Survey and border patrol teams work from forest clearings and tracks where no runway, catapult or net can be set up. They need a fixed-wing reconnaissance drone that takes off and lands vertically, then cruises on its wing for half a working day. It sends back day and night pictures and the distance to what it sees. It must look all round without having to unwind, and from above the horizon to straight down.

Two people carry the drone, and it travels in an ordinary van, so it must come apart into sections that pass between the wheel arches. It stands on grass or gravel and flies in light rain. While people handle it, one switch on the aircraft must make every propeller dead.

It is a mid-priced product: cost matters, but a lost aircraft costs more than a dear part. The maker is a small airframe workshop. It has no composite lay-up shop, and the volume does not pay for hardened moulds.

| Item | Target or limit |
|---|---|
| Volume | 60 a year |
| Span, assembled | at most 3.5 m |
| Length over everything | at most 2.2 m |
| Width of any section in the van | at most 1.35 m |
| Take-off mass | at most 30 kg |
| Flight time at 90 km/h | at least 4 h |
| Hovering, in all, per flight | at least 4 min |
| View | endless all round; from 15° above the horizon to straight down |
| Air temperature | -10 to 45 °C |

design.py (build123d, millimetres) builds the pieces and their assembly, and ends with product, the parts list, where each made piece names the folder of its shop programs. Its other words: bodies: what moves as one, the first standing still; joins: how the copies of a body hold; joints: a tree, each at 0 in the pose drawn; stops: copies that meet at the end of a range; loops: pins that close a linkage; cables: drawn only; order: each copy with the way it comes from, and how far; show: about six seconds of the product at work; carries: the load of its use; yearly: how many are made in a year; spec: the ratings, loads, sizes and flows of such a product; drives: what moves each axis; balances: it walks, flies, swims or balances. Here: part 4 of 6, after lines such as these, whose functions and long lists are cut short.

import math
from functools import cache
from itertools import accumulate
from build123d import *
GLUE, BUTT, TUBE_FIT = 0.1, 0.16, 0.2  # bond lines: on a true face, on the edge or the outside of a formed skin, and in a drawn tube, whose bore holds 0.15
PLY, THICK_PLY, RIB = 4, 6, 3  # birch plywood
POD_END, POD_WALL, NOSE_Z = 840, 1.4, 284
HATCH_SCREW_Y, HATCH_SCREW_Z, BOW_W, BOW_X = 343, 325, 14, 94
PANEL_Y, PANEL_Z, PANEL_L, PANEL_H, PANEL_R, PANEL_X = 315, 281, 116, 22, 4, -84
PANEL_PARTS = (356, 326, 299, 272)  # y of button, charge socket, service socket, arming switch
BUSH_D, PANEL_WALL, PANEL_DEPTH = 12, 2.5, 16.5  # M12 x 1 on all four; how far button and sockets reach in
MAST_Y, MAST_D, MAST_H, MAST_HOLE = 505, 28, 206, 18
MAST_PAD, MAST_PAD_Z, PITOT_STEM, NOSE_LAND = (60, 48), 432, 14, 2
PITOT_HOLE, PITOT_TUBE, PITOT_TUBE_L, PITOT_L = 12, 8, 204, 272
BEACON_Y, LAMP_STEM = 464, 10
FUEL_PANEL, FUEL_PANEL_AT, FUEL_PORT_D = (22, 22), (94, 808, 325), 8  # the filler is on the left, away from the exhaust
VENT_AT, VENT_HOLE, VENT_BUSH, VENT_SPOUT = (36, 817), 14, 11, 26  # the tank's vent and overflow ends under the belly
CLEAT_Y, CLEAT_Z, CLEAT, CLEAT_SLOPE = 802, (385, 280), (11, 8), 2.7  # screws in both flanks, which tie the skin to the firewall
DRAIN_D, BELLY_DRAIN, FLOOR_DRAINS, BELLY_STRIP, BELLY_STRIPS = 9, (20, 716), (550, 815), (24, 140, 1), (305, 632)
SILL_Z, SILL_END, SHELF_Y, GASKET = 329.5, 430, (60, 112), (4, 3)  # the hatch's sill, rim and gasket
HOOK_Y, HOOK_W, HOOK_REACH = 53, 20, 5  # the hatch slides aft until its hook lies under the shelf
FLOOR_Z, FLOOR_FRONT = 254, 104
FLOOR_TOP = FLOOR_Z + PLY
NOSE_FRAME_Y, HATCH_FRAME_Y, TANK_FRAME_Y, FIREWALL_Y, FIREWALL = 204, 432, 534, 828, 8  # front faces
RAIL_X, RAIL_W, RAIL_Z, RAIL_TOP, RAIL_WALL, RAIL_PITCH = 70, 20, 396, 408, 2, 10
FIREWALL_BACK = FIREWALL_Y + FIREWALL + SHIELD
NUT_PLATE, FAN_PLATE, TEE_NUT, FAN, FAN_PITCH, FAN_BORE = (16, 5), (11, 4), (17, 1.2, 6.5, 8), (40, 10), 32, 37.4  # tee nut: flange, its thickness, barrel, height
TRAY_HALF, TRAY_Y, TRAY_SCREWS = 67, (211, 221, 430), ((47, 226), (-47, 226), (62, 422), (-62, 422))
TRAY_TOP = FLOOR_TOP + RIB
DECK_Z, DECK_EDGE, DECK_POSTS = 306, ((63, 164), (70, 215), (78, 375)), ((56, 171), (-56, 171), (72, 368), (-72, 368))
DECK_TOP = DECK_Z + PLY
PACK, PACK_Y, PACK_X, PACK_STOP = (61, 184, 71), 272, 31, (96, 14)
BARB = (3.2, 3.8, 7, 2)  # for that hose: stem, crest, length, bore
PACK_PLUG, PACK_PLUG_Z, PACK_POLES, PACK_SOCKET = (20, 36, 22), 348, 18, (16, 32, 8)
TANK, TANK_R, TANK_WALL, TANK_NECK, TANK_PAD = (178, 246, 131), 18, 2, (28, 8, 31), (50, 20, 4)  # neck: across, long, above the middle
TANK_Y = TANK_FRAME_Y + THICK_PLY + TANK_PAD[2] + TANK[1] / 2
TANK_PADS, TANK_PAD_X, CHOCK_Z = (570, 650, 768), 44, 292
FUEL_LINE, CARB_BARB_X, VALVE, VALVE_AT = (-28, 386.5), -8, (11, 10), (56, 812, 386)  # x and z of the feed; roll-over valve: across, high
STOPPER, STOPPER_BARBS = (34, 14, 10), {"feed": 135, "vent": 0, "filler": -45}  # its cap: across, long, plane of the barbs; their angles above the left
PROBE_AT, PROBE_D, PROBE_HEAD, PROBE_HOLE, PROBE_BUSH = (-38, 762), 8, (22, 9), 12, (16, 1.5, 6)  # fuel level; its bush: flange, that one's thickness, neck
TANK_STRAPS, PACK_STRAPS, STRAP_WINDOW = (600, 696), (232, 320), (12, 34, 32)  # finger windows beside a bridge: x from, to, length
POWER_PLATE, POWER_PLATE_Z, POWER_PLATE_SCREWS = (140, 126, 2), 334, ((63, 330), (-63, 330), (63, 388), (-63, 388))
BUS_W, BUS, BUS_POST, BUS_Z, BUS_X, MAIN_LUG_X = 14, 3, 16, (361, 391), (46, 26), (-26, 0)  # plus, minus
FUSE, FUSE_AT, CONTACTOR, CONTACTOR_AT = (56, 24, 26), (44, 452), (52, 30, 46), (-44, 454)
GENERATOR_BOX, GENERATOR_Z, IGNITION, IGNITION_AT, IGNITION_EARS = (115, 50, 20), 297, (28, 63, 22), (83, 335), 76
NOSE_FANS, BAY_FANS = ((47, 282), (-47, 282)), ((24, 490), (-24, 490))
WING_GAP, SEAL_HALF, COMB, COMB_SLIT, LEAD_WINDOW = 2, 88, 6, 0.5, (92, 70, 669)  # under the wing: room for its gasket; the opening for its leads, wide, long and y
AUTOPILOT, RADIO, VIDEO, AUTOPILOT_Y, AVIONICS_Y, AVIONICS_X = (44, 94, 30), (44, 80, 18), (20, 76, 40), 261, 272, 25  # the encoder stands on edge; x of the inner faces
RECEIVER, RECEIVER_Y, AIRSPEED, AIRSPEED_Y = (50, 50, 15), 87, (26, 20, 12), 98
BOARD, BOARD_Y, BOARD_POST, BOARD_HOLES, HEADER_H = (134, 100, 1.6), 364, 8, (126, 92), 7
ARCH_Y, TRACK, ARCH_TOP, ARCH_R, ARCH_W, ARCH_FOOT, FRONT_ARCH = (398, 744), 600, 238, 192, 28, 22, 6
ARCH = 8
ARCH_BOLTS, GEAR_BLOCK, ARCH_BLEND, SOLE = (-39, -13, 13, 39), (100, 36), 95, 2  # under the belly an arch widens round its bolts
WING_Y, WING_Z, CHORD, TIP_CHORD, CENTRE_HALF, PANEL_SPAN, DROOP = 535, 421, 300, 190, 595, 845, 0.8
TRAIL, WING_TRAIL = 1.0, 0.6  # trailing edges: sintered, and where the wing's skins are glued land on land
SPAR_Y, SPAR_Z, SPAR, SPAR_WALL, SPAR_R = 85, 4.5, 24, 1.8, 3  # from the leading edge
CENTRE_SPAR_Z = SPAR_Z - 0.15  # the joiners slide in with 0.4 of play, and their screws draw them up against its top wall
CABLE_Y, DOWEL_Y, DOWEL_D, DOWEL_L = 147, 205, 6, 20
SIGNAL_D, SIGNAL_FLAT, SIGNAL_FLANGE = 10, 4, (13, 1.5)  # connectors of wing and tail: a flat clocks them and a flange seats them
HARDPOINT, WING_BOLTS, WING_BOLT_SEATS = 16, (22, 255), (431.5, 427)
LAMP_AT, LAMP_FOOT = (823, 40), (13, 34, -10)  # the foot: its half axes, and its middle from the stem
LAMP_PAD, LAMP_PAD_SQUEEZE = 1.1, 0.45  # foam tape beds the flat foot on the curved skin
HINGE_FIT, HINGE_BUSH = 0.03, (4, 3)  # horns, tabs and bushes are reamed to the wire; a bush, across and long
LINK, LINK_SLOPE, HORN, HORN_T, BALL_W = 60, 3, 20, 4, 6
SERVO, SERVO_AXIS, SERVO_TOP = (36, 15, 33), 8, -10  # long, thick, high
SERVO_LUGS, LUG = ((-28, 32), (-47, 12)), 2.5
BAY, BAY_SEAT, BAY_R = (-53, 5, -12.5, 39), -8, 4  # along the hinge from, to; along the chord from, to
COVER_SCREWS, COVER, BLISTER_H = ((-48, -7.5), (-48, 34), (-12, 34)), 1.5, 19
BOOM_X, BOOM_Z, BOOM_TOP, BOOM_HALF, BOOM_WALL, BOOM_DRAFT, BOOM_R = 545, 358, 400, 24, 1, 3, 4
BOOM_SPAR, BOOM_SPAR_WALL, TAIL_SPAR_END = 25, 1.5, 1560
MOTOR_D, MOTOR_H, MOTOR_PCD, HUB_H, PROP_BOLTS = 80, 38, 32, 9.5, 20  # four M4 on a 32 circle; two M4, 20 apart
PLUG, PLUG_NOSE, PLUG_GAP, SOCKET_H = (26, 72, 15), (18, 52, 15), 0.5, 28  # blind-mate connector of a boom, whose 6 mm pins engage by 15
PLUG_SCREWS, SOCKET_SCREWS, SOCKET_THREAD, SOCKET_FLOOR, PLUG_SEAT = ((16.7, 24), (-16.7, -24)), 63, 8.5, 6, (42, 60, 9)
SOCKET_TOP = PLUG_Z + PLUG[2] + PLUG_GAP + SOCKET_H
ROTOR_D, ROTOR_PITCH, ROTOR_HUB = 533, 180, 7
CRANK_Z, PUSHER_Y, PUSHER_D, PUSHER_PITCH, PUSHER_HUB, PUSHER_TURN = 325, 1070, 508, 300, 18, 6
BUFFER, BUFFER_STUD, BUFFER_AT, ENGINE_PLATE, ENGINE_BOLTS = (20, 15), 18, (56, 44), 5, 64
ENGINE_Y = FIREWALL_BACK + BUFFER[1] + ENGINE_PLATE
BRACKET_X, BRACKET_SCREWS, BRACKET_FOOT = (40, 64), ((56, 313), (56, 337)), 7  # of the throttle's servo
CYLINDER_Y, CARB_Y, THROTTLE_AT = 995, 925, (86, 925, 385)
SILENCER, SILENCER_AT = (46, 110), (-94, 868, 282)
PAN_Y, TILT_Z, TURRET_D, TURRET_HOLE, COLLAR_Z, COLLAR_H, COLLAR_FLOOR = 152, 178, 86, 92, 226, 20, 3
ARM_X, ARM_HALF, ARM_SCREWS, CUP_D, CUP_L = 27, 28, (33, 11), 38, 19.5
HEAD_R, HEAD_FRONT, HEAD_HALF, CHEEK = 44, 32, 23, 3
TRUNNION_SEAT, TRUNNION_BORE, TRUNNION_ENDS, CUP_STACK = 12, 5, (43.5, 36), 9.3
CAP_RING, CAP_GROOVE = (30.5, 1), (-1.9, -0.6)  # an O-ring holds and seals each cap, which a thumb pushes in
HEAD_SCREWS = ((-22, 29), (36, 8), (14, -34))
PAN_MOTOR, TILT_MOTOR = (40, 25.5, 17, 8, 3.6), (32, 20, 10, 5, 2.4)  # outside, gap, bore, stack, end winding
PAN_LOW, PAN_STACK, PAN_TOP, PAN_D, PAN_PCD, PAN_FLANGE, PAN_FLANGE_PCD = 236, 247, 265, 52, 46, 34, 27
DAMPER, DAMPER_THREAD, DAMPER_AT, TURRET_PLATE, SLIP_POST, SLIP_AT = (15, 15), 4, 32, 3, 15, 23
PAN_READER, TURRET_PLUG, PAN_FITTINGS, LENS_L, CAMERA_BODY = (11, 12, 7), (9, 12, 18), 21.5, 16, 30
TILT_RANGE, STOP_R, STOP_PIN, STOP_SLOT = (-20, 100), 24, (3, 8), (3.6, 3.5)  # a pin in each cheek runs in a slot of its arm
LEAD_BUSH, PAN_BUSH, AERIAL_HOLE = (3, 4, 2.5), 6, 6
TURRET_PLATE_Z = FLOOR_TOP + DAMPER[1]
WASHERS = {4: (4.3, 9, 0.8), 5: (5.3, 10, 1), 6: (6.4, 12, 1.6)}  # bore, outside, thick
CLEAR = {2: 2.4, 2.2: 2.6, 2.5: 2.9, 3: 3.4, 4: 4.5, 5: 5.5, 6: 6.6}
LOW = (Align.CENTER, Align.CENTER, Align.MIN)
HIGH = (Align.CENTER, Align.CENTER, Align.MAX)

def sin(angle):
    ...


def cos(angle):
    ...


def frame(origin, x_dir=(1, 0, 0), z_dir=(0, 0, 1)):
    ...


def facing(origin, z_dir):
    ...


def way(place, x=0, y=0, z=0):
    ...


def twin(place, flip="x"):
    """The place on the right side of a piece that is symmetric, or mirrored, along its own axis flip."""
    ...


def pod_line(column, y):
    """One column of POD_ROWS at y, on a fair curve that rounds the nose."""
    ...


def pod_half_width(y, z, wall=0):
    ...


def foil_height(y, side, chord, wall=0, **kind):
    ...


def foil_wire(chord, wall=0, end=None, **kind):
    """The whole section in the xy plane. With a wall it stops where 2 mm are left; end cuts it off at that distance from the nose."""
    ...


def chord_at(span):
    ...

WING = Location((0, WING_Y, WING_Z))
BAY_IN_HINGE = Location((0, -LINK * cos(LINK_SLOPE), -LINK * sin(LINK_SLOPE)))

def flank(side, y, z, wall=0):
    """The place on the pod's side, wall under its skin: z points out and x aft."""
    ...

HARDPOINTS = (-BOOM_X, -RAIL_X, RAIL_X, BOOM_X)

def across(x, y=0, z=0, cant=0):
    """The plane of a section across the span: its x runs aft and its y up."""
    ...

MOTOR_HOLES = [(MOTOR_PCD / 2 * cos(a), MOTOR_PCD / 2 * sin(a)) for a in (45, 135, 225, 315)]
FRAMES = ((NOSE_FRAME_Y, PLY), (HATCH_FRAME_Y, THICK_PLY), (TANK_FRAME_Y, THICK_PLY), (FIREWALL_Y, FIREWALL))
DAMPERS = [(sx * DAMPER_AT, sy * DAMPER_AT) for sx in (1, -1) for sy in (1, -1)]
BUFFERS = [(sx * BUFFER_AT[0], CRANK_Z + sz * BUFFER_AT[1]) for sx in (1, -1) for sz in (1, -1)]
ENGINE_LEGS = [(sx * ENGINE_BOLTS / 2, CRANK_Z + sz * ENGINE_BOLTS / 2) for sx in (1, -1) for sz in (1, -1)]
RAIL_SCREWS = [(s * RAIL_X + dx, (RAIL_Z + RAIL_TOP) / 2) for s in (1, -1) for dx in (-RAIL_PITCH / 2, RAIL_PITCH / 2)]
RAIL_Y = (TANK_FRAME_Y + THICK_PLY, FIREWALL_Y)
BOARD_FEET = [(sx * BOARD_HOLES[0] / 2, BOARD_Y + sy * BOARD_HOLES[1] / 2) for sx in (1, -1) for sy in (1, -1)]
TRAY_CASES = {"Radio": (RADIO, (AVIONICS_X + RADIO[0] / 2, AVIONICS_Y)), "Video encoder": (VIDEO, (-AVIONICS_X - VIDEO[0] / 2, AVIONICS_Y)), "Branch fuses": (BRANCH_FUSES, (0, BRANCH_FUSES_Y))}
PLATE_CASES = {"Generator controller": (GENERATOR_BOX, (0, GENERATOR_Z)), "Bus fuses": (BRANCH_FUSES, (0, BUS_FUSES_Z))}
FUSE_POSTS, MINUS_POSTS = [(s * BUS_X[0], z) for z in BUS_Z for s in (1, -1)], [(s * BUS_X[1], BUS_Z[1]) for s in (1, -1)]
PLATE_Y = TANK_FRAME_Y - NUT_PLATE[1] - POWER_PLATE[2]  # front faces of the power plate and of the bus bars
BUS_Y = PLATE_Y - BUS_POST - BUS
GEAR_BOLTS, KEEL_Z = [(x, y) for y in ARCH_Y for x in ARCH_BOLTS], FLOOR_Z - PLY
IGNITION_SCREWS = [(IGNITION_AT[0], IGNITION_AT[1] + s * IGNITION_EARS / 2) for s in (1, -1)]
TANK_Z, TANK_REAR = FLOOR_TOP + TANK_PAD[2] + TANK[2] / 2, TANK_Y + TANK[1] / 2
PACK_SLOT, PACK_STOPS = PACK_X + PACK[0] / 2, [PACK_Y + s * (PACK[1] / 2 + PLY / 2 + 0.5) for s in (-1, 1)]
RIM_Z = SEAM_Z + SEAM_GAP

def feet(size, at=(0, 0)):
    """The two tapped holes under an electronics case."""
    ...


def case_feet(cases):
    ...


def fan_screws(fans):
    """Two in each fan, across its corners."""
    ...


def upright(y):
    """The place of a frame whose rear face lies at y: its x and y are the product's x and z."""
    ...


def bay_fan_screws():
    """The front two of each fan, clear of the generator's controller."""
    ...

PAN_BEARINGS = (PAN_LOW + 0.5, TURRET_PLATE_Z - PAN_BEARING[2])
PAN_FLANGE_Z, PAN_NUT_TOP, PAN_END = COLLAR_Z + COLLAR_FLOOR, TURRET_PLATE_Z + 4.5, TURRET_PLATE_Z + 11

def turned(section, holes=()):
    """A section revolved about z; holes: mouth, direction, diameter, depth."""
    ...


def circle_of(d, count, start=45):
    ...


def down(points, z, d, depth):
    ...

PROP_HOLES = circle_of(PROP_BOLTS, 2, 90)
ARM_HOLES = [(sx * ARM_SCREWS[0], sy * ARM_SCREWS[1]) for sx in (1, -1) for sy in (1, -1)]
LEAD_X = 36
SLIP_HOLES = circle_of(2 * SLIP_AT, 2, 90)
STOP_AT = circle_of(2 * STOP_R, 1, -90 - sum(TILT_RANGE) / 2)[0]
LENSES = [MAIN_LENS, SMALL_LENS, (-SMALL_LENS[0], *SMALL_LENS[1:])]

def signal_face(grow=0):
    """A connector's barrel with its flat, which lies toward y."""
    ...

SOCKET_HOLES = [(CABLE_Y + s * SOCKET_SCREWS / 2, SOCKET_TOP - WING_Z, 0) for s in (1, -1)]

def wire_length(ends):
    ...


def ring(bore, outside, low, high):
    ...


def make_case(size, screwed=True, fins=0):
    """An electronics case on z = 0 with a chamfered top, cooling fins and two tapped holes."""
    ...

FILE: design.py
def barb(root=0):
    """Stands on z = 0, and reaches so far into what carries it."""
    stem, crest, long, bore = BARB
    return turned([(bore / 2, -root), (stem / 2, -root), (stem / 2, long - 3), (crest / 2, long - 3), (stem / 2 - 0.2, long), (bore / 2, long)])


def make_tank_stopper():
    """A rubber bung with a 5 mm wall, squeezed by 12% in the tank's neck."""
    # its pickup and its vent tube reach on into the tank
    d, long, plane = STOPPER
    with BuildPart() as stopper:
        add(turned([(0, -9), (11, -9), (12.6, -6), (12.6, 0), (d / 2, 0), (d / 2, long - 1), (d / 2 - 2, long), (0, long)]))
        with Locations(*[facing((d / 2 * cos(a), -d / 2 * sin(a), plane), (cos(a), -sin(a), 0)) for a in STOPPER_BARBS.values()]):
            add(barb(1))
    return stopper.part


def make_level_probe():
    d, high = PROBE_HEAD
    foot = TANK_WALL + 2 - PROBE_BUSH[1] - TANK[2]
    return turned([(0, foot), (PROBE_D / 2 - 1, foot), (PROBE_D / 2, foot + 2), (PROBE_D / 2, 0), (d / 2, 0), (d / 2, high - 1), (d / 2 - 1, high), (0, high)])


def make_probe_bush():
    """Its wall of 2.5 is squeezed to 2 between the probe and the tank."""
    (flange, thick, neck), bore, seat = PROBE_BUSH, PROBE_D / 2 - 0.25, PROBE_HOLE / 2 + 0.25
    return turned([(bore, -neck), (seat - 0.8, -neck), (seat, 2 - neck), (seat, 0), (flange / 2, 0), (flange / 2, thick), (bore, thick)])


def make_power_plug():
    with BuildPart() as plug:
        with BuildSketch():
            RectangleRounded(*PLUG[:2], 3)
        extrude(amount=PLUG[2])
        with Locations((0, 0, PLUG[2])):
            Box(*PLUG_NOSE[:2], PLUG_NOSE[2] + PLUG_GAP, align=LOW)
        chamfer(plug.edges().group_by(Axis.Z)[-1], 2)
        with BuildSketch():
            for x, y in PLUG_SCREWS:
                with Locations((x / 2, y)):
                    SlotCenterToCenter(abs(x), 6.4)
            with Locations(*PLUG_SCREWS):
                Circle(CLEAR[3] / 2, mode=Mode.SUBTRACT)
        extrude(amount=3)
    return plug.part


def make_power_socket():
    """Hangs under z = 0."""
    with BuildPart() as socket:
        with BuildSketch():
            RectangleRounded(*PLUG[:2], 3)
        extrude(amount=-SOCKET_H)
        with Locations((0, 0, -SOCKET_H)):
            Box(*[size + 0.3 for size in PLUG_NOSE], align=LOW, mode=Mode.SUBTRACT)
        with Locations(*[facing((0, s * SOCKET_SCREWS / 2, -SOCKET_H), (0, 0, -1)) for s in (1, -1)]):
            CounterBoreHole(CLEAR[3] / 2, 6.2 / 2, SOCKET_H - SOCKET_FLOOR, SOCKET_H)
    return socket.part


def signal_body(long):
    with BuildPart() as body:
        extrude(signal_face(), long, dir=(0, 0, 1))
        Cylinder(SIGNAL_FLANGE[0] / 2, SIGNAL_FLANGE[1], align=LOW)
    return body.part


def make_signal_socket():
    with BuildPart() as socket:
        add(signal_body(16).mirror(Plane.XY))
        Hole(3.4, 6.2)
    return socket.part


def make_signal_plug():
    with BuildPart() as plug:
        add(signal_body(14))
        add(turned([(0, -6), (2.3, -6), (3, -4.5), (3, 0), (0, 0)]))
    return plug.part


def make_mast():
    return turned([(0, -12), (6, -12), (6, 0), (MAST_D / 2, 0), (MAST_D / 2, MAST_H - 10), (MAST_D / 2 + 0.5, MAST_H - 10), (MAST_D / 2 + 0.5, MAST_H - 2), (MAST_D / 2 - 1.5, MAST_H), (0, MAST_H)])


PITOT_BARB, PITOT_BARBS = 6, (1.4, -1.4)  # x of the total and the static line


def make_pitot_probe():
    """The total pressure enters at its tip and the static by two holes in its side; each leaves by a barb."""
    long, (total, static), tail = PITOT_L - PITOT_TUBE_L, PITOT_BARBS, -PITOT_STEM - PITOT_BARB
    with BuildPart() as probe:
        add(turned([(0, -PITOT_STEM), (2.95, -PITOT_STEM), (2.95, 0), (3.5, 0), (3.5, long - 5), (2, long), (1, long), (1, long - 12), (0, long - 12)]))
        for x, end in ((total, long - 8), (static, long / 2 + 1)):
            with Locations((x, 0, tail)):
                Cylinder(0.9, PITOT_BARB, align=LOW)
                Cylinder(0.55, end - tail, align=LOW, mode=Mode.SUBTRACT)
        with Locations(facing((static, 0, long / 2), (0, 1, 0))):
            Cylinder(0.4, PITOT_TUBE, mode=Mode.SUBTRACT)
    return probe.part


def make_airspeed_sensor():
    with BuildPart() as sensor:
        add(make_case(AIRSPEED, False))
        with Locations(*[facing((x, -AIRSPEED[1] / 2, AIRSPEED[2] / 2), (0, -1, 0)) for x in (4, -4)]):
            Cylinder(0.9, PITOT_BARB, align=LOW)
    return sensor.part


def make_lamp(r, high, tip):
    return turned([(0, -6), (LAMP_STEM / 2 - GLUE, -6), (LAMP_STEM / 2 - GLUE, 0), (r, 0), (r, 0.15 * high), ((r + tip) / 2 + 2, 0.55 * high), (tip, 0.9 * high), (tip / 2, high), (0, high)])


def make_stub_aerial():
    return turned([(0, -8), (AERIAL_HOLE / 2 - GLUE, -8), (AERIAL_HOLE / 2 - GLUE, 0), (5, 0), (5, 5), (4, 7), (3.5, 20), (2, 22), (0, 22)])


def make_sole():
    with BuildPart() as pad:
        with BuildSketch():
            RectangleRounded(FRONT_ARCH, 10, 2.5)
        extrude(amount=SOLE)
        fillet(pad.edges().group_by(Axis.Z)[0], SOLE / 2)
    return pad.part


def make_grommet():
    neck, under = AERIAL_HOLE / 2, -BOOM_SPAR_WALL
    return turned([(2, 1.5), (4.5, 1.5), (4.5, 0), (neck, 0), (neck, under), (4.5, under), (4.5, under - 1.5), (2, under - 1.5)])


def make_fuel_port(bush, front):
    """A hose barb behind an M8 x 1 bush of this length; front is its outline before the wall."""
    with BuildPart() as port:
        add(turned([(BARB[3] / 2, -bush), (FUEL_PORT_D / 2, -bush), (FUEL_PORT_D / 2, 0), *front, (BARB[3] / 2, front[-1][1])]))
        with Locations(facing((0, 0, -bush), (0, 0, -1))):
            add(barb())
    return port.part


def make_roll_over_valve():
    """Its ball shuts the vent when the tank is tipped; it stands upright, on a foot toward y."""
    side, high = VALVE
    with BuildPart() as valve:
        Box(side, side, high)
        Box(side, FIREWALL_Y - GLUE - VALVE_AT[1], high, align=(Align.CENTER, Align.MIN, Align.CENTER))
        Cylinder(BARB[3] / 2, high, mode=Mode.SUBTRACT)
        with Locations(*[facing((0, 0, s * high / 2), (0, 0, s)) for s in (1, -1)]):
            add(barb())
    return valve.part


def make_lamp_pad():
    with BuildPart() as pad:
        with BuildSketch():
            with Locations((0, LAMP_FOOT[2])):
                Ellipse(*LAMP_FOOT[:2])
            Circle(LAMP_STEM / 2, mode=Mode.SUBTRACT)
        extrude(amount=-LAMP_PAD)
    return pad.part


def make_tip_lamp():
    with BuildPart() as lamp:
        add(make_lamp(9, 13, 4))
        with BuildSketch():
            with Locations((0, LAMP_FOOT[2])):
                Ellipse(*LAMP_FOOT[:2])
        with BuildSketch(Plane.XY.offset(8)):
            with Locations((0, -4)):
                Ellipse(8, 20)
        loft()
    return lamp.part


def make_servo_case():
    with BuildPart() as case:
        with Locations((SERVO_TOP, -SERVO_AXIS, 0)):
            Box(SERVO[2], SERVO[0], SERVO[1], align=(Align.MAX, Align.MIN, Align.CENTER))
        fillet(case.edges().filter_by(Axis.X), 1.5)
        with Locations(*SERVO_LUGS):
            Box(8.4, 8.4, LUG)
            Cylinder(2.4 / 2, LUG, mode=Mode.SUBTRACT)
        with Locations(across(SERVO_TOP + 0.7)):
            Cylinder(5.5, 0.7, align=HIGH)
            Hole(6.05 / 2, 6)
    return case.part


def lever(shaft_from):
    """An output shaft with its arm toward -z, tapped M3 for a link screw."""
    with BuildPart() as output:
        with BuildSketch(Plane.YZ.offset(-BALL_W / 2)):
            with Locations((0, -HORN / 2)):
                SlotCenterToCenter(HORN, 8, rotation=90)
            with Locations((0, -HORN)):
                Circle(3 / 2, mode=Mode.SUBTRACT)
        extrude(amount=-HORN_T)
        with Locations(across(-BALL_W / 2)):
            Cylinder(4.5, HORN_T + 2, align=HIGH)
            Cylinder(3, -BALL_W / 2 - shaft_from, align=HIGH)
            Cylinder(2.75, 1.5, align=LOW)
    return output.part


def make_servo_output():
    return lever(SERVO_TOP - 5.2)


def make_ball_link():
    with BuildPart() as link:
        Cylinder(4.5, 4.4, rotation=(0, 90, 0))
        with Locations(facing((0, 0, 0), (0, 1, 0))):
            Cylinder(2.1, 9, align=LOW)
            with Locations((0, 0, 20)):
                Cylinder(3, 12, align=HIGH)
                Hole(3 / 2, 11)
        Sphere(3.33, rotation=(0, 90, 0), mode=Mode.SUBTRACT)
    return link.part


def make_link_ball():
    with BuildPart() as ball:
        Sphere(3.3)
        Box(9, 9, BALL_W - 1.2, mode=Mode.INTERSECT)
        Cylinder(2.3, BALL_W)
        Cylinder(3.05 / 2, BALL_W, mode=Mode.SUBTRACT)
    return ball.part


def make_lift_stator():
    with BuildPart() as stator:
        add(turned([(5.05, 0), (30, 0), (30, 6), (11, 6), (11, 8), (36, 8), (36, 26), (11, 26), (11, 27.9), (5.05, 27.9)], [((x, y, 0), (0, 0, 1), 4, 7) for x, y in MOTOR_HOLES]))
        with Locations((0, 0, 17)):
            with PolarLocations(32, 18):
                Box(20, 2, 18, mode=Mode.SUBTRACT)
    return stator.part


def make_lift_bell():
    with BuildPart() as bell:
        add(turned([(0, 1), (5, 1), (5, 28), (16, 28), (16, MOTOR_H - 6), (36.4, MOTOR_H - 6), (36.4, 7), (MOTOR_D / 2, 7), (MOTOR_D / 2, MOTOR_H - 4), (MOTOR_D / 2 - 3, MOTOR_H - 2),
                    (19, MOTOR_H), (5, MOTOR_H), (5, MOTOR_H + HUB_H + ROTOR_HUB + 1.5), (4.5, MOTOR_H + HUB_H + ROTOR_HUB + 2), (0, MOTOR_H + HUB_H + ROTOR_HUB + 2)], down(PROP_HOLES, MOTOR_H, 4, 9)))
        with Locations((0, 0, MOTOR_H)):
            with PolarLocations(28, 8, 22.5):
                Cylinder(6, 14, mode=Mode.SUBTRACT)
    return bell.part


# Blade: share of the radius, chord and thickness as shares of the radius
BLADE = [(0.03, 0.07, 0.022), (0.09, 0.09, 0.022), (0.17, 0.135, 0.02), (0.3, 0.172, 0.018), (0.5, 0.16, 0.015), (0.7, 0.125, 0.011), (0.87, 0.088, 0.008), (0.96, 0.056, 0.006), (1, 0.022, 0.004)]


def make_propeller(d, pitch, count, hand, hub, steepest, holes):
    """hand 1 pulls toward +z when it turns anticlockwise about it."""
    sections = []
    for share, chord, thick in BLADE:
        r, wide = share * d / 2, chord * d / 2
        angle = min(math.degrees(math.atan(pitch / (2 * math.pi * r))), steepest * min((share - 0.03) / 0.14, 1))
        section = foil_wire(wide, thick=thick / chord / 1.4, camber=0.02, trail=TRAIL)
        sections.append(across(r, 0, hub[1] / 2) * Rotation(0, 0, -angle) * Location((-0.4 * wide, -0.015 * wide)) * section)
    with BuildPart() as propeller:
        Cylinder(hub[0] / 2, hub[1], align=LOW)
        blade = Solid.make_loft(sections)
        with PolarLocations(0, count):
            add(blade.mirror(Plane.XZ) if hand > 0 else blade)
        Cylinder(10.1 / 2, 4 * hub[1], mode=Mode.SUBTRACT)
        with Locations(*holes):
            Cylinder(4.1 / 2, 4 * hub[1], mode=Mode.SUBTRACT)
    return propeller.part


def make_lift_rotor(hand):
    return make_propeller(ROTOR_D, ROTOR_PITCH, 2, hand, (29, ROTOR_HUB), 20, PROP_HOLES)


def make_pusher():
    return make_propeller(PUSHER_D, PUSHER_PITCH, 3, -1, (40, PUSHER_HUB), 36, circle_of(28, 3, 60))


CRANK = frame((0, 0, CRANK_Z), (0, 0, 1), (0, 1, 0))  # z aft along the crankshaft, x up
THROTTLE = frame(THROTTLE_AT, (1, 0, 0), (0, -1, 0))
HUB_Y = PUSHER_Y - PUSHER_HUB / 2


def make_engine():
    with BuildPart() as engine:
        with Locations(CRANK):
            add(turned([(0, ENGINE_Y + 8), (35, ENGINE_Y + 8), (35, ENGINE_Y + 40), (20, ENGINE_Y + 40), (20, ENGINE_Y + 46), (31, ENGINE_Y + 46), (31, CYLINDER_Y + 30), (19, HUB_Y - 16), (19, HUB_Y - 13.1), (0, HUB_Y - 13.1)]))
        with BuildSketch(Plane.XZ.offset(-ENGINE_Y - 50)):
            with Locations((0, CRANK_Z)):
                RectangleRounded(ENGINE_BOLTS + 12, ENGINE_BOLTS + 12, 6)
        extrude(amount=6)
        with Locations(*[facing((x, ENGINE_Y, z), (0, -1, 0)) for x, z in ENGINE_LEGS]):
            Cylinder(5.5, 45, align=HIGH)
            Hole(5 / 2, 14)
        with Locations((0, CYLINDER_Y, CRANK_Z)):
            Cylinder(26, 122, align=LOW)
            with Locations(*[(0, 0, z) for z in range(46, 118, 7)]):
                Cylinder(38, 2, align=LOW)
            with Locations((0, 0, 122)):
                with GridLocations(8, 0, 7, 1):
                    Box(2, 46, 12, align=(Align.CENTER, Align.CENTER, Align.CENTER))
                with Locations((0, 10, 0)):
                    Cylinder(8.5, 24, align=LOW)  # plug cap
        with Locations((0, CARB_Y, CRANK_Z)):
            Box(30, 32, 84, align=LOW)  # carburettor
            add(turned([(0, 80), (11, 80), (11, 114), (21, 116), (21, 128), (12, 134), (4, 134), (4, 142), (0, 142)]))  # air cleaner
        with Locations(facing((CARB_BARB_X, CARB_Y - 16, FUEL_LINE[1]), (0, -1, 0))):
            add(barb())
        with Locations(THROTTLE * across(-10)):
            Cylinder(6, THROTTLE_AT[0] - 10, align=HIGH)
            Hole(6.05 / 2, 20)
        with Locations(CRANK * Location((0, 0, ENGINE_Y + 14))):
            Cylinder(15.06 / 2, 300, align=LOW, mode=Mode.SUBTRACT)
        with Locations(across(-26, CYLINDER_Y - 8, CRANK_Z + 36)):
            Box(26, 18, 14)  # exhaust flange
    return engine.part


def make_crankshaft():
    with BuildPart() as crank:
        add(turned([(0, ENGINE_Y + 14.1), (7.5, ENGINE_Y + 14.1), (7.5, HUB_Y - 13), (20, HUB_Y - 13), (20, HUB_Y), (5, HUB_Y), (5, HUB_Y + PUSHER_HUB + 15), (0, HUB_Y + PUSHER_HUB + 15)]))
        with Locations(*[(x, y, HUB_Y) for x, y in circle_of(28, 3, 60)]):
            Cylinder(2, 10, align=LOW)  # drive pins
    return crank.part


def make_throttle_lever():
    return lever(-29.9)


def make_silencer():
    x, y, z = SILENCER_AT
    r, long, port = SILENCER[0] / 2, SILENCER[1], Vector(-33, CYLINDER_Y - 8, CRANK_Z + 36)
    with BuildPart() as silencer:
        with Locations(facing(SILENCER_AT, (0, 1, 0))):
            add(turned([(0, 5), (r - 5, 5), (r - 3, 0), (r, 2), (r, long + 24), (r - 8, long + 32), (7, long + 32), (7, long + 48), (5.5, long + 48), (5.5, long + 30), (0, long + 30)]))
        with BuildLine() as pipe:
            FilletPolyline(port, (x, port.Y, port.Z), (x, port.Y, z), radius=30)
        with BuildSketch(Plane.YZ.offset(port.X)):
            with Locations((port.Y, port.Z)):
                Circle(8.5)
        sweep(path=pipe.line)
    return silencer.part


def make_camera(lens, long, body=None):
    """A camera that goes in from the front, up to its bezel; behind its lens it may narrow to body."""
    _, _, barrel, bezel = lens
    rear = [(body / 2, -long), (body / 2, -LENS_L), (barrel / 2, -LENS_L)] if body else [(barrel / 2, -long)]
    return turned([(0, -long), *rear, (barrel / 2, 0), (bezel / 2, 0), (bezel / 2, 3), (barrel / 2, 3), (barrel / 2, 0.5), (0, 0.5)])


def make_window(lens):
    return ring(0, lens[2] - 0.1, 0.5, 2.5)


def make_tilt_reader():
    with BuildPart() as reader:
        add(ring(12, TILT_MOTOR[0], 0, 1.6))
        split(bisect_by=Plane.XZ.offset(-3))
    return reader.part


def make_slip_ring():
    with BuildPart() as stator:
        with BuildSketch():
            SlotCenterToCenter(2 * SLIP_AT, 10, rotation=90)
            Circle(10)
            with Locations(*SLIP_HOLES):
                Circle(3.2 / 2, mode=Mode.SUBTRACT)
        extrude(amount=2)
        Cylinder(6.2, 22, align=LOW)
        Cylinder(7.95 / 2, 12, align=LOW, mode=Mode.SUBTRACT)
    return stator.part


def make_rod():
    return turned([(0, -40), (1.15, -40), (1.5, -39.64), (1.5, 0), (0, 0)])


def make_dowel(d, long):
    end = d / 10
    return turned([(0, 0), (d / 2 - end, 0), (d / 2, end), (d / 2, long - end), (d / 2 - end, long), (0, long)])


# ---------------------------------------------------------------- Places, joints and the order of assembly

PLACES, BODIES, JOINS, JOINTS, LOOPS, DRIVES = {}, {"airframe": []}, [], [], [], []
HERE, LEFT, RIGHT, AFT, AHEAD, UP, DOWN = Location(), (1, 0, 0), (-1, 0, 0), (0, 1, 0), (0, -1, 0), (0, 0, 1), (0, 0, -1)
HANDS = {1: "Left", -1: "Right"}
MAST_Z, STRIP_Z = pod_line(3, MAST_Y + 22) + GLUE, pod_line(2, HATCH_FRAME_Y) + POD_WALL + 4.5 * GLUE
LAMP_Z = min(foil_height(y, -1, chord_at(LAMP_AT[0] - LAMP_FOOT[0])) for y in range(16, 84, 4)) + LAMP_PAD_SQUEEZE - LAMP_PAD


def xyz(v):
    return [round(c, 4) for c in Vector(v)]


def on_side(side):
    """Carries a place of the left side over to this side."""
    return lambda place, flip="x": place if side > 0 else twin(place, flip)


def copies(piece, *places, body="airframe"):
    known = PLACES.setdefault(piece, [])
    names = [f"{piece}-{len(known) + k + 1}" for k in range(len(places))]
    known += places
    BODIES.setdefault(body, []).extend(names)
    return names


def glue(pieces, *others, how="glue"):
    JOINS.extend([a, b, how] for a in pieces for group in others for b in group)


def pair(pieces, others, how="glue"):
    JOINS.extend([a, b, how] for a, b in zip(pieces, others))


def put(names, toward=UP, travel=40):
    return {"put": names, "from": xyz(toward), "travel": travel}


def fit(piece, *places, body="airframe", travel=45):
    """Copies that go in along their own axis, as screws do."""
    return put(copies(piece, *places, body=body), way(places[0], z=1), travel)


def group(name, steps, toward=UP, travel=40):
    return [{"group": name, "steps": [{"put": steps[0]["put"]}, *steps[1:]]}, put([f"@{name}"], toward, travel)]


def under(points, z):
    return [facing((x, y, z), DOWN) for x, y in points]


def over(points, z):
    return [Location((x, y, z)) for x, y in points]


def on_frame(points, y, toward):
    return [facing((x, y, z), toward) for x, z in points]


def hinge(name, on, at, axis, travel=None, moves=None):
    JOINTS.append({"name": name, "type": "hinge", "on": on, "moves": moves or name, "at": xyz(at), "axis": xyz(axis), **({"range": list(travel)} if travel else {})})


def drive(joint, fixed, moving, rated, peak, speed):
    DRIVES.append({"joint": joint, "by": fixed + moving, "rated": rated, "peak": peak, "speed": speed})


def linkage(name, place, side, swing):
    """A servo whose arm and pushrod make a parallelogram with the horn at place. Gives the steps for the servo and for the rod."""
    here, bay, arm, rod = on_side(side), place * BAY_IN_HINGE, f"{name} servo", f"{name} rod"
    eyes = [(bay * Location((0, 0, -HORN), (LINK_SLOPE, 0, 0)), arm), (place * Location((0, 0, -HORN), (180 + LINK_SLOPE, 0, 0)), name)]
    case, output = copies("Servo case", here(bay, "z")), copies("Servo output", here(bay, "y"), body=arm)
    links = [copies("Ball link", here(eye), body=rod) + copies("Link ball", here(eye * across(0)), body=body) for eye, body in eyes]
    shank = copies("Pushrod", here(eyes[0][0] * facing((0, LINK / 2 + 20, 0), AFT)), body=rod)
    nuts = [copies("Nut M3", here(eye * facing((0, 20, 0), AFT)), body=rod) for eye, _ in eyes]
    axis, along = way(here(place), x=1), way(here(eyes[0][0]), y=1)
    hinge(name, "airframe", here(place).position, axis, (-swing, swing))
    hinge(arm, "airframe", here(bay).position, axis, (-swing, swing))
    hinge(rod, arm, here(eyes[0][0]).position, axis)
    LOOPS.append({"between": [rod, name], "at": xyz(here(eyes[1][0]).position), "axis": xyz(axis)})
    drive(arm, case, output, 1, 2, 400)
    servo = [put(case + output, way(here(bay), z=-1)), fit("Tapping screw", *[here(bay * facing((x, y, -LUG / 2), DOWN)) for x, y in SERVO_LUGS])]
    pushrod = group(f"{name} pushrod", [put(shank), put(nuts[0], -along, 15), put(nuts[1], along, 15), put(links[0], -along, 15), put(links[1], along, 15)], axis * side, 15)
    return servo, pushrod + [fit("Cap screw M3x10", here(eye * across(BALL_W / 2)), body=body, travel=15) for eye, body in eyes]


def surface_drive(name, place, side, swing, faired=True):
    """The servo's frame, and the steps that fit the servo, its cover and its pushrod."""
    here, bay = on_side(side), place * BAY_IN_HINGE
    servo, pushrod = linkage(name, place, side, swing)
    cover = copies(f"{name.capitalize()} blister", here(bay)) if faired else copies("Servo cover", here(bay * Location((0, 0, BAY_SEAT - COVER / 2)), "z"))
    closing = [put(cover, way(here(bay), z=-1)), fit("Tapping screw", *[here(bay * facing((x, y, BAY_SEAT - COVER), DOWN)) for x, y in COVER_SCREWS])]
    return copies(f"{HANDS[side]} servo frame", here(bay)), servo + (pushrod + closing if faired else closing + pushrod)


def bushes(place, side, stations, host, toward=-1, body="airframe"):
    """Hinge bushes; each comes into the gap beside its seat, which lies toward x or -x of it, and slides home."""
    here = on_side(side)
    names = copies("Hinge bush", *[here(place * across(x)) for x in stations], body=body)
    glue(names, host)
    aside = way(here(place), x=side * toward * (HINGE_BUSH[1] + 0.5))
    return {"put": names, "path": [xyz(aside), xyz(way(here(place), z=-30))]}


def hang_surface(kind, place, side, built, ends, stations):
    """A control surface with its horn and bushes, and the wire, which goes in and comes out with its screw."""
    here, name = on_side(side), f"{HANDS[side]} {kind}"
    surface = copies(name, here(place * built), body=name.lower())
    horn = copies("Horn", here(place * across(-BALL_W / 2 - HORN_T / 2), "z"), body=name.lower())
    glue(horn, surface)
    steps = [put(surface), put(horn, way(here(place), z=-1), 20), bushes(place, side, stations, surface, body=name.lower())]
    wire = [fit(f"{kind.capitalize()} wire", here(place * across(ends[1] - 1.2 - wire_length(ends)))), fit("Wire screw", here(place * across(ends[1])), travel=20)]
    return [*group(name.lower(), steps, way(here(place), y=1), 60),
            *group(f"{name.lower()} wire", wire, way(here(place), x=side), round(ends[1] - ends[0]) + 30)]


def nut_plates(places, host, name="Nut plate"):
    step = fit(name, *places, travel=20)
    glue(step["put"], host)
    return step

def fan_steps(floor):
    """Two fans on the nose frame and two on the floor, which blow the way of the pod's air: in at the nose, out under the bus bars."""
    place = frame((0, NOSE_FRAME_Y + PLY, 0), RIGHT, AFT)
    level = lambda z: [place * Location((x, y, z)) for x, y in fan_screws(NOSE_FANS)]
    return [nut_plates(under(bay_fan_screws(), FLOOR_Z), floor, "Fan nut plate"), fit("Fan", *over(BAY_FANS, FLOOR_TOP)), fit("Button screw M3x20", *over(bay_fan_screws(), FLOOR_TOP + FAN[1])),
            fit("Fan", *[place * Location(at) for at in NOSE_FANS]), fit("Button screw M3x20", *level(FAN[1])), fit("Nut M3", *[nut * Rotation(180, 0, 0) for nut in level(-PLY)], travel=20)]


def front_of(y, points):
    return [upright(y) * Location(at) for at in points]


def aft_of(y, points):
    return [frame((x, y, z), LEFT, AFT) for x, z in points]


def bar_steps(name, x, z):
    return group(name.lower(), [fit(name, *front_of(BUS_Y + BUS, [(0, z)])), fit("Main lug", *front_of(BUS_Y, [(x, z)])),
                                fit("Button screw M6x16", *front_of(BUS_Y - BUS, [(x, z)])), fit("Lock nut M6", *aft_of(BUS_Y + BUS, [(x, z)]))], AHEAD)


def power_steps():
    """The power plate with its plus bar and fuses is built on the bench."""
    behind = PLATE_Y + POWER_PLATE[2]
    steps = [fit("Power plate", upright(behind)), fit("Bus post", *front_of(PLATE_Y, FUSE_POSTS + MINUS_POSTS)), fit("Button screw M5x8", *aft_of(behind, FUSE_POSTS + MINUS_POSTS)),
             *[fit(name, *front_of(PLATE_Y, [at])) for name, (_, at) in PLATE_CASES.items()], fit("Button screw M4x8", *aft_of(behind, case_feet(PLATE_CASES))),
             *bar_steps("Plus bar", MAIN_LUG_X[0], BUS_Z[0]), fit("Feeder fuse", *front_of(BUS_Y, [(x, sum(BUS_Z) / 2) for x, _ in FUSE_POSTS[:2]])),
             fit("Button screw M5x10", *front_of(BUS_Y - 1, FUSE_POSTS[:2]))]
    return [*group("power plate", steps, AHEAD, 45), fit("Button screw M4x6", *front_of(PLATE_Y, POWER_PLATE_SCREWS))]


def feeder_steps():
    """The wing's feeders have no plug in the pod: their lugs are bolted on through the hatch once the wing is on."""
    plus = FUSE_POSTS[2:]
    return [{"put": copies("Cable lug", *aft_of(BUS_Y, plus)), "path": [[0, 0, 16], [0, -35, 0], [0, -95, -40], [0, 0, 120]]}, fit("Button screw M5x10", *front_of(BUS_Y - 1, plus)), *bar_steps("Minus bar", MAIN_LUG_X[1], BUS_Z[1]),
            put(copies("Cable lug", *aft_of(BUS_Y - BUS, MINUS_POSTS)), AHEAD), fit("Button screw M5x12", *front_of(BUS_Y - BUS, MINUS_POSTS))]


def skeleton_steps():
    floor = copies("Floor", Location((0, 0, FLOOR_Z)))
    frames = [copies(name, upright(y + thick))[0] for name, (y, thick) in zip(("Nose frame", "Hatch frame", "Tank frame", "Firewall"), FRAMES)]
    keels = [copies(name, Location((0, 0, KEEL_Z)))[0] for name in ("Front keel", "Rear keel")]
    belly, shield = copies("Belly frame", upright(RAIL_Y[0])), copies("Heat shield", upright(FIREWALL_BACK))
    blocks, nuts = copies("Gear block", *over([(0, y) for y in ARCH_Y], ARCH_TOP)), fit("Tee nut", *over(GEAR_BOLTS, FLOOR_TOP))
    dampers = [(x, PAN_Y + y) for x, y in DAMPERS]
    glue(frames + keels + belly, floor)
    glue(shield, frames[3:])
    glue(keels[1:], belly, frames[3:])
    pair(blocks, keels)
    glue(nuts["put"], floor)
    steps = [{"put": floor}, put(frames[:3]), put(frames[3:], AFT), put(shield, AFT), put(keels, DOWN), put(belly, DOWN), put(blocks, DOWN), nuts,
             nut_plates(under(TRAY_SCREWS, FLOOR_Z), floor), nut_plates(on_frame(POWER_PLATE_SCREWS, TANK_FRAME_Y, AHEAD), frames[2:3]),
             nut_plates(on_frame(IGNITION_SCREWS, FIREWALL_Y, AHEAD), frames[3:]),
             *fan_steps(floor), *power_steps(),
             fit("Tray post", *over(DECK_POSTS, FLOOR_TOP)), fit("Turret damper", *over(dampers, FLOOR_TOP)),
             fit("Main fuse", *over([FUSE_AT], FLOOR_TOP)), fit("Contactor", *over([CONTACTOR_AT], FLOOR_TOP)),
             fit("Button screw M4x10", *under([*DECK_POSTS, *feet(FUSE, FUSE_AT), *feet(CONTACTOR, CONTACTOR_AT)], FLOOR_Z)),
             fit("Washer M4", *under(dampers, FLOOR_Z)), fit("Button screw M4x8", *under(dampers, FLOOR_Z - WASHERS[4][2])),
             fit("Turret plate", Location((0, PAN_Y, TURRET_PLATE_Z))), fit("Button screw M4x6", *over(dampers, TURRET_PLATE_Z + TURRET_PLATE))]
    for side, hand in HANDS.items():
        for k, z in enumerate(CLEAT_Z):
            cleat = fit("Cleat", flank(side, CLEAT_Y, z, POD_WALL + 2 * GLUE))
            glue(cleat["put"], frames[3:])
            steps += group(f"{hand.lower()} cleat {k + 1}", [cleat, fit("Insert M4x6", flank(side, CLEAT_Y, z, POD_WALL + 5 * GLUE))], AHEAD)
    return steps, floor + frames + belly


def pod_steps():
    steps, skeleton = skeleton_steps()
    left, right = copies("Left pod half", HERE), copies("Right pod half", HERE)
    service, fuel = copies("Service panel", HERE), copies("Fuel panel", HERE)
    switches = [fit(name, facing((PANEL_X, y, PANEL_Z), RIGHT)) for name, y in zip(("Power button", "Charge socket", "Service socket"), PANEL_PARTS)]
    toggle = frame((PANEL_X, PANEL_PARTS[3], PANEL_Z), AFT, RIGHT)
    switches += [fit("Panel nut", *[facing((PANEL_X + PANEL_WALL, y, PANEL_Z), LEFT) for y in PANEL_PARTS[:3]]), put(copies("Arming switch", toggle), LEFT), fit("Panel nut", toggle)]
    x, y, z = FUEL_PANEL_AT
    ports = [fit("Filler valve", across(x, y, z)), fit("Port nut", facing((x - PANEL_WALL, y, z), RIGHT))]
    backing, strips = copies("Nose block", HERE) + copies("Mast pad", HERE), copies("Belly strip", *over([(0, y) for y in BELLY_STRIPS], STRIP_Z))
    sill, gasket = copies("Hatch sill", Location((0, 0, SILL_Z))), copies("Hatch gasket", Location((0, 0, SILL_Z + RIB)))
    receiver, sensor = copies("Satellite receiver", Location((0, RECEIVER_Y, SILL_Z + RIB))), copies("Airspeed sensor", frame((0, AIRSPEED_Y, SILL_Z), RIGHT, DOWN))
    pair(service + fuel, right + left)
    glue(left + right, skeleton, backing, strips, sill)
    glue(left, right)
    glue(sill, gasket, receiver, sensor)  # these three on adhesive tape
    steps += [*group("left half", [put(left), put(fuel, RIGHT), *ports, put(strips, UP, 20)], LEFT, 130), put(backing, RIGHT, 60),
              *group("sill", [put(sill), put(receiver), put(sensor, DOWN)], RIGHT, 220), *group("right half", [put(right), put(service, LEFT), *switches], RIGHT, 130), put(gasket, UP, 130)]
    steps += [fit("Button screw M4x8", flank(side, CLEAT_Y, z)) for side in HANDS for z in CLEAT_Z]

    fittings = [fit("Pitot base", facing((0, 0, NOSE_Z), AHEAD)), fit("Mast base", Location((0, MAST_Y, MAST_Z))), fit("Beacon", facing((0, BEACON_Y, pod_line(2, BEACON_Y) - GLUE), DOWN))]
    tube, probe = fit("Pitot tube", facing((0, 0, NOSE_Z), AHEAD)), fit("Pitot probe", frame((0, -PITOT_TUBE_L, NOSE_Z), LEFT, AHEAD))
    glue([step["put"][0] for step in fittings], left, right)
    pair([step["put"][0] for step in fittings], backing)
    glue(tube["put"], fittings[0]["put"], probe["put"])
    arches = copies("Front arch", Location((0, ARCH_Y[0], 0))) + copies("Arch", Location((0, ARCH_Y[1], 0)))
    soles = copies("Sole", *over([(s * TRACK / 2, y) for s in HANDS for y in ARCH_Y], 0))
    pair(soles, 2 * arches)
    bolts = lambda drop: [place for y, thick in zip(ARCH_Y, (FRONT_ARCH, ARCH)) for place in under([(x, y) for x in ARCH_BOLTS], ARCH_TOP - thick - drop)]
    return steps + [*fittings, tube, probe, fit("Mast", Location((0, MAST_Y, MAST_Z + 4))), put(arches, DOWN), put(soles, DOWN),
                    fit("Washer M5", *bolts(0)), fit("Button screw M5x30", *bolts(WASHERS[5][2])), fit("Vent nipple", *under([VENT_AT], KEEL_Z)), fit("Port nut", *over([VENT_AT], FLOOR_TOP))]


def engine_steps():
    shaft, plate_y = CRANK * Rotation(0, 0, PUSHER_TURN), ENGINE_Y - ENGINE_PLATE
    engine, crank = copies("Engine", HERE), copies("Crankshaft", shaft, body="pusher")
    servo, pushrod = linkage("throttle", THROTTLE, 1, 37)
    hinge("pusher", "airframe", (0, PUSHER_Y, CRANK_Z), AFT)
    drive("pusher", engine, crank, 3.5, 4, 8000 * 6)
    bracket = group("throttle bracket", [put(copies("Throttle bracket", HERE)), fit("Insert M4x6", *on_frame(BRACKET_SCREWS, ENGINE_Y, AHEAD)), *servo], LEFT, 60)
    steps = [fit("Ignition", frame((IGNITION_AT[0], FIREWALL_BACK, IGNITION_AT[1]), LEFT, AFT)), fit("Button screw M4x16", *on_frame(IGNITION_SCREWS, FIREWALL_BACK + 2.5, AFT))]
    steps += group("engine", [put(engine + crank + copies("Silencer", HERE) + copies("Throttle lever", THROTTLE, body="throttle")),
                              put(copies("Engine plate", upright(ENGINE_Y)), AHEAD), fit("Cap screw M5x16", *on_frame(ENGINE_LEGS, plate_y, AHEAD)),
                              *bracket, fit("Button screw M4x10", *on_frame(BRACKET_SCREWS, plate_y, AHEAD)), *pushrod,
                              fit("Engine buffer", *on_frame(BUFFERS, plate_y, AHEAD)), fit("Lock nut M6", *on_frame(BUFFERS, ENGINE_Y, AFT), travel=16)], AFT, 60)
    inside = [{"put": copies(name, *on_frame(BUFFERS, y, AHEAD)), "path": [[0, -45, 0], [0, 0, 200]]} for name, y in (("Washer M6", FIREWALL_Y), ("Lock nut M6", FIREWALL_Y - WASHERS[6][2]))]
    return steps + [*inside, put(copies("Pusher", shaft * Location((0, 0, HUB_Y + PUSHER_HUB), (180, 0, 0)), body="pusher"), AFT),
                    fit("Spinner", shaft * Location((0, 0, HUB_Y + PUSHER_HUB)), body="pusher")]


def tank_steps():
    """The tank lies between pads on every side that carries it, and touches no screw."""
    tank, chock = copies("Fuel tank", Location((0, TANK_Y, TANK_Z))), copies("Tank chock", Location((0, TANK_REAR + TANK_PAD[2], FLOOR_TOP)))
    beneath = copies("Tank pad", *over([(s * TANK_PAD_X, y) for y in TANK_PADS for s in HANDS], FLOOR_TOP))
    ahead = copies("Tank pad", *[frame((s * TANK_PAD_X, RAIL_Y[0], TANK_Z), LEFT, AFT) for s in HANDS])
    behind = copies("Tank pad", upright(TANK_REAR + TANK_PAD[2]) * Location((0, CHOCK_Z)))
    valve, duct, seal = copies("Roll-over valve", Location(VALVE_AT)), copies("Cable duct", HERE), copies("Cable seal", upright(FIREWALL_Y + COMB))
    stopper = fit("Tank stopper", frame((0, TANK_REAR + TANK_NECK[1], TANK_Z + TANK_NECK[2]), LEFT, AFT))
    bush, probe = (fit(name, Location((*PROBE_AT, TANK_Z + TANK[2] / 2 + rise)), travel=TANK[2] + 10) for name, rise in (("Probe bush", 0), ("Level probe", PROBE_BUSH[1])))
    straps = copies("Tank strap", *[upright(y) for y in TANK_STRAPS])
    rails = copies("Wing rail", *[frame((s * RAIL_X, RAIL_Y[0], RAIL_Z), AFT) for s in (1, -1)])
    glue(beneath + chock, ["Floor-1"])
    glue(ahead, ["Tank frame-1"])
    glue(seal, duct)
    glue(chock + valve, ["Firewall-1"])
    glue(behind, chock)
    glue(stopper["put"], tank, how="press")  # it goes in slack, and its own screw swells it
    glue(straps, tank, ["Rear keel-1"], how="tie")  # closed by hook and loop
    glue(bush["put"], tank, probe["put"], how="press")
    steps = [put(beneath, UP, 200), put(ahead, AFT), put(chock, UP, 200), put(behind, AHEAD), put(valve, UP, 60),
             {"put": straps, "in_place": "threaded"}, *group("tank", [put(tank), stopper, bush, probe], UP, 220), put(rails, UP, 60)]
    for y, toward, travel, screw in ((TANK_FRAME_Y, AHEAD, 130, "Button screw M4x14"), (FIREWALL_BACK, AFT, 30, "Button screw M4x16")):
        steps += [fit("Washer M4", *on_frame(RAIL_SCREWS, y, toward), travel=travel), fit(screw, *on_frame(RAIL_SCREWS, y + toward[1] * WASHERS[4][2], toward), travel=travel)]
    return steps + group("duct", [put(duct), put(seal)], UP, 60)


PAN, TILT = Location((0, PAN_Y, 0)), Location((0, PAN_Y, TILT_Z))


def head_steps():
    shell = copies("Head shell", TILT, body="tilt")
    cameras = [copies(name, TILT * facing((x, -HEAD_FRONT, z), AHEAD), body="tilt")[0] for name, (x, z, _, _) in zip(("Day camera", "Night camera", "Range finder"), LENSES)]
    windows = [copies(name, TILT * facing((x, -HEAD_FRONT, z), AHEAD), body="tilt")[0] for name, (x, z, _, _) in zip(("Main window", "Night window", "Small window"), LENSES)]
    gyro = copies("Gyro", TILT * frame((0, HEAD_R - 10, -10), LEFT, AHEAD), body="tilt")
    glue(cameras + gyro, shell)
    pair(windows, cameras)
    steps, trunnions = [put(shell), put(gyro, LEFT), put(cameras, AHEAD, 70), put(windows, AHEAD)], {}
    for side, name in ((1, "Drive trunnion"), (-1, "Cable trunnion")):
        here, out = on_side(side), (side, 0, 0)
        cheek, trunnions[side] = copies(f"{HANDS[side]} cheek", here(TILT * across(HEAD_HALF)), body="tilt"), copies(name, here(TILT * across(0)), body="tilt")
        pin = copies("Stop pin", here(TILT * across(HEAD_HALF - 1) * Location(STOP_AT)), body="tilt")
        glue(trunnions[side] + pin, cheek, how="press")
        steps += [fit("Insert M3x6", *[here(TILT * across(HEAD_HALF, y, z)) for y, z in HEAD_SCREWS], body="tilt"),
                  *group(f"{HANDS[side].lower()} cheek", [put(cheek), put(trunnions[side], (-side, 0, 0)), put(pin, out)], out),
                  fit("Countersunk screw M3x8", *[here(TILT * across(HEAD_HALF + CHEEK, y, z)) for y, z in HEAD_SCREWS], body="tilt")]
    return steps, trunnions


def fork_steps():
    steps, trunnions = head_steps()
    for side, turn in ((1, 0), (-1, 180)):
        place, out, inward = TILT * Rotation(0, 0, turn), (side, 0, 0), (-side, 0, 0)
        seat = lambda z: place * across(ARM_X + z)
        arm, cup, cap = copies("Turret arm", place, body="pan"), copies("Tilt cup", seat(0), body="pan"), copies("Tilt cap", seat(CUP_L), body="pan")
        outer, inner = copies("Tilt bearing outer ring", seat(0.5), body="pan"), copies("Tilt bearing inner ring", seat(0.5), body="tilt")
        fixed = copies("Tilt stator" if side > 0 else "Tilt encoder reader", seat(CUP_STACK), body="pan")
        moving = copies("Tilt rotor", seat(CUP_STACK), body="tilt") if side > 0 else copies("Tilt encoder ring", seat(6), body="tilt")
        bush = copies("Lead bush", place * Location((LEAD_X, 0, CUP_D / 2 - 0.2)), body="pan")
        glue(cup, arm, fixed, outer, bush)
        glue(moving, trunnions[side])
        seal = copies("Cap ring", seat(CUP_L + sum(CAP_GROOVE) / 2), body="pan")
        glue(seal, cap, cup, how="press")
        glue(inner, trunnions[side], how="press")
        inserts = fit("Insert M3x6", *[place * Location((x, y, COLLAR_Z - TILT_Z)) for x, y in ARM_HOLES[:2]], body="pan")
        steps += [*group(f"{HANDS[side].lower()} arm", [put(arm), inserts, put(cup, inward), put(bush), put(outer + inner, inward)], out), put(moving, out), put(fixed, out),
                  *group(f"{HANDS[side].lower()} cap", [put(cap), put(seal, inward, 10)], out)]
        if side > 0:
            drive("tilt", fixed, moving, 0.05, 0.15, 120)
    return steps


def turret_steps():
    """The turret is built and tried whole on the bench, goes in from below, and hangs on four screws and one plug.
    Its pan drive is built by itself, so that both bearings are pressed on while the bare shaft stands on the anvil."""
    level = lambda z: PAN * Location((0, 0, z))
    round_pan = lambda d, count, start=45: [(x, PAN_Y + y) for x, y in circle_of(d, count, start)]
    hinge("pan", "airframe", (0, PAN_Y, COLLAR_Z), UP)
    hinge("tilt", "pan", TILT.position, LEFT, TILT_RANGE)
    collar, shaft, housing, cap = copies("Collar", level(COLLAR_Z), body="pan"), copies("Pan shaft", PAN, body="pan"), copies("Pan housing", PAN), copies("Pan cap", PAN)
    outer, inner = copies("Pan bearing outer ring", *map(level, PAN_BEARINGS)), copies("Pan bearing inner ring", *map(level, PAN_BEARINGS), body="pan")
    stator, rotor = copies("Pan stator", level(PAN_STACK)), copies("Pan rotor", level(PAN_STACK), body="pan")
    bush = copies("Pan bush", facing((0.3 - PAN_D / 2, PAN_Y, PAN_TOP - 4.5), RIGHT))
    posts, top = round_pan(2 * SLIP_AT, 2, 90), TURRET_PLATE_Z + SLIP_POST
    reader, plug = (copies(name, level(TURRET_PLATE_Z) * Location((s * PAN_FITTINGS, 0))) for name, s in (("Pan encoder reader", 1), ("Turret plug", -1)))
    ring, spindle = copies("Pan encoder ring", level(PAN_NUT_TOP), body="pan"), copies("Slip ring spindle", level(top), body="pan")
    pair(outer + bush, housing + cap + housing)
    glue(inner, shaft, how="press")
    pair(stator + rotor, housing + shaft)
    glue(reader + plug, cap)
    glue(ring + spindle, shaft)
    drive("pan", stator, rotor, 0.1, 0.28, 120)
    turret = group("turret", [
        *fork_steps(), *group("pan drive", [
            put(shaft), *group("pan housing", [put(housing), put(outer[:1] + inner[:1], DOWN), put(stator), put(bush, RIGHT)], UP, 60),
            fit("Lower sleeve", PAN, body="pan", travel=60), put(rotor), fit("Upper sleeve", PAN, body="pan"), put(cap), put(outer[1:] + inner[1:]),
            fit("Pan nut", level(TURRET_PLATE_Z), body="pan"), put(collar, DOWN), fit("Countersunk screw M3x8", *under(round_pan(PAN_FLANGE_PCD, 4), COLLAR_Z), body="pan")]),
        fit("Button screw M3x8", *[level(PAN_FLANGE_Z) * Location((x, y)) for x, y in ARM_HOLES], body="pan"),
        put(ring), put(reader + plug), fit("Spacer", *over(posts, TURRET_PLATE_Z)),
        put(copies("Slip ring", level(top)) + spindle), fit("Cap screw M3x30", *over(posts, top + 2))], DOWN, 100)
    return turret + [fit("Cap screw M2.5x16", *over(round_pan(PAN_PCD, 4), TURRET_PLATE_Z + TURRET_PLATE))]


def avionics_steps():
    tray, autopilot = copies("Tray", Location((0, 0, FLOOR_TOP))), copies("Autopilot", Location((0, AUTOPILOT_Y, TRAY_TOP)))
    glue(autopilot, tray)  # on foam tape, which damps it and peels off
    steps = group("tray", [
        put(tray), put(autopilot), *[fit(name, *over([at], TRAY_TOP)) for name, (_, at) in TRAY_CASES.items()], fit("Button screw M4x8", *under(case_feet(TRAY_CASES), FLOOR_TOP)),
        fit("Standoff M3x8", *over(BOARD_FEET, TRAY_TOP)), fit("Button screw M3x6", *under(BOARD_FEET, FLOOR_TOP)),
        fit("Power board", Location((0, BOARD_Y, TRAY_TOP + BOARD_POST))), fit("Button screw M3x6", *over(BOARD_FEET, TRAY_TOP + BOARD_POST + BOARD[2]))], UP, 200)
    return [*steps, fit("Button screw M4x12", *over(TRAY_SCREWS, TRAY_TOP))]


def pack_steps():
    deck, stops = copies("Pack deck", Location((0, 0, DECK_Z))), copies("Pack stop", *[upright(y) * Location((0, DECK_TOP)) for y in PACK_STOPS])
    packs, straps = copies("Battery", *over([(s * PACK_X, PACK_Y) for s in HANDS], DECK_TOP)), copies("Battery strap", *[upright(y) for y in PACK_STRAPS])
    plugs = fit("Pack plug", *[frame((s * PACK_X, PACK_Y + PACK[1] / 2, PACK_PLUG_Z), LEFT, AFT) for s in HANDS], travel=20)
    glue(stops, deck)
    glue(straps, packs, deck, how="tie")  # closed by hook and loop
    pair(plugs["put"], packs, how="press")
    return [*group("deck", [put(deck), put(stops)], UP, 150), fit("Button screw M4x10", *over(DECK_POSTS, DECK_TOP)), put(packs, UP, 150), {"put": straps, "in_place": "threaded"}, plugs]


def hatch_steps():
    hatch, bow, rim, hook = copies("Hatch", HERE), copies("Hatch bow", upright(HATCH_SCREW_Y)), copies("Hatch rim", Location((0, 0, RIM_Z))), copies("Hatch hook", HERE)
    outward = lambda side, x: facing((side * x, HATCH_SCREW_Y, HATCH_SCREW_Z), (side, 0, 0))
    glue(bow + rim, hatch)
    glue(rim, hook)
    inserts = [fit("Insert M4x6", outward(side, BOW_X + 6.5)) for side in HANDS]
    screws = [fit("Hatch screw", outward(side, pod_half_width(HATCH_SCREW_Y + 3, HATCH_SCREW_Z - 3))) for side in HANDS]
    built, _ = group("hatch", [put(rim), put(hook, AFT, 20), put(bow), *inserts, put(hatch, UP, 120)])
    return [built, {"put": ["@hatch"], "path": [[0, -HOOK_REACH - 1, 0], [0, 0, 130]]}, *screws]


def centre_wing_steps():
    spar, station = copies("Centre spar", WING * Location((0, SPAR_Y, CENTRE_SPAR_Z))), lambda x: WING * across(x)
    cores = copies("Middle core", WING) + copies("Centre core", *[WING * Location((s * (BOOM_X + RAIL_X) / 2, 0)) for s in HANDS])
    ends = copies("End rib", *[station(s * (CENTRE_HALF - SIGNAL_FLANGE[1] - THICK_PLY / 2)) for s in HANDS])
    hardpoints, sockets = copies("Hardpoint", *map(station, HARDPOINTS)), copies("Power socket", *over([(s * BOOM_X, WING_Y + CABLE_Y) for s in HANDS], SOCKET_TOP))
    screws = fit("Cap screw M3x12", *under([(s * BOOM_X, WING_Y + y) for s in HANDS for y, _, _ in SOCKET_HOLES], SOCKET_TOP - SOCKET_FLOOR))
    upper, lower, fairing = copies("Centre upper skin", WING), copies("Centre lower skin", WING), copies("Wing fairing", HERE)
    gasket = copies("Wing gasket", HERE)
    feet_of = [copies(name, *over([(x, WING_Y + y) for x in HARDPOINTS], RAIL_TOP)) for name, y in zip(("Front bush", "Rear bush"), WING_BOLTS)]
    glue(cores + ends + hardpoints, spar, upper, lower)
    glue(upper, lower, fairing)
    glue(gasket, lower)
    steps = [put(spar), put(hardpoints[:2], RIGHT, CENTRE_HALF), put(hardpoints[2:], LEFT, CENTRE_HALF), put(cores + ends), put(sockets, DOWN), screws]
    for fitted in feet_of:
        pair(fitted, hardpoints)
    for side, end in zip(HANDS, ends):
        here = on_side(side)
        joint = [fit("Signal socket", here(WING * across(CENTRE_HALF, CABLE_Y, SPAR_Z))), fit("Dowel", here(WING * across(CENTRE_HALF - 12, DOWEL_Y, SPAR_Z)))]
        glue([end], *(step["put"] for step in joint))
        steps += joint
    steps += [put(lower, DOWN), put(upper), put(feet_of[0] + feet_of[1], DOWN), put(fairing, (0, -1, 1)), put(gasket, DOWN)]
    return group("centre wing", steps, UP, 260) + wing_bolts(HARDPOINTS[1:3]) + feeder_steps()


def wing_bolts(xs):
    return [fit(name, *over([(x, WING_Y + y) for x in xs], seat)) for name, y, seat in zip(("Button screw M6x35", "Button screw M6x30"), WING_BOLTS, WING_BOLT_SEATS)]
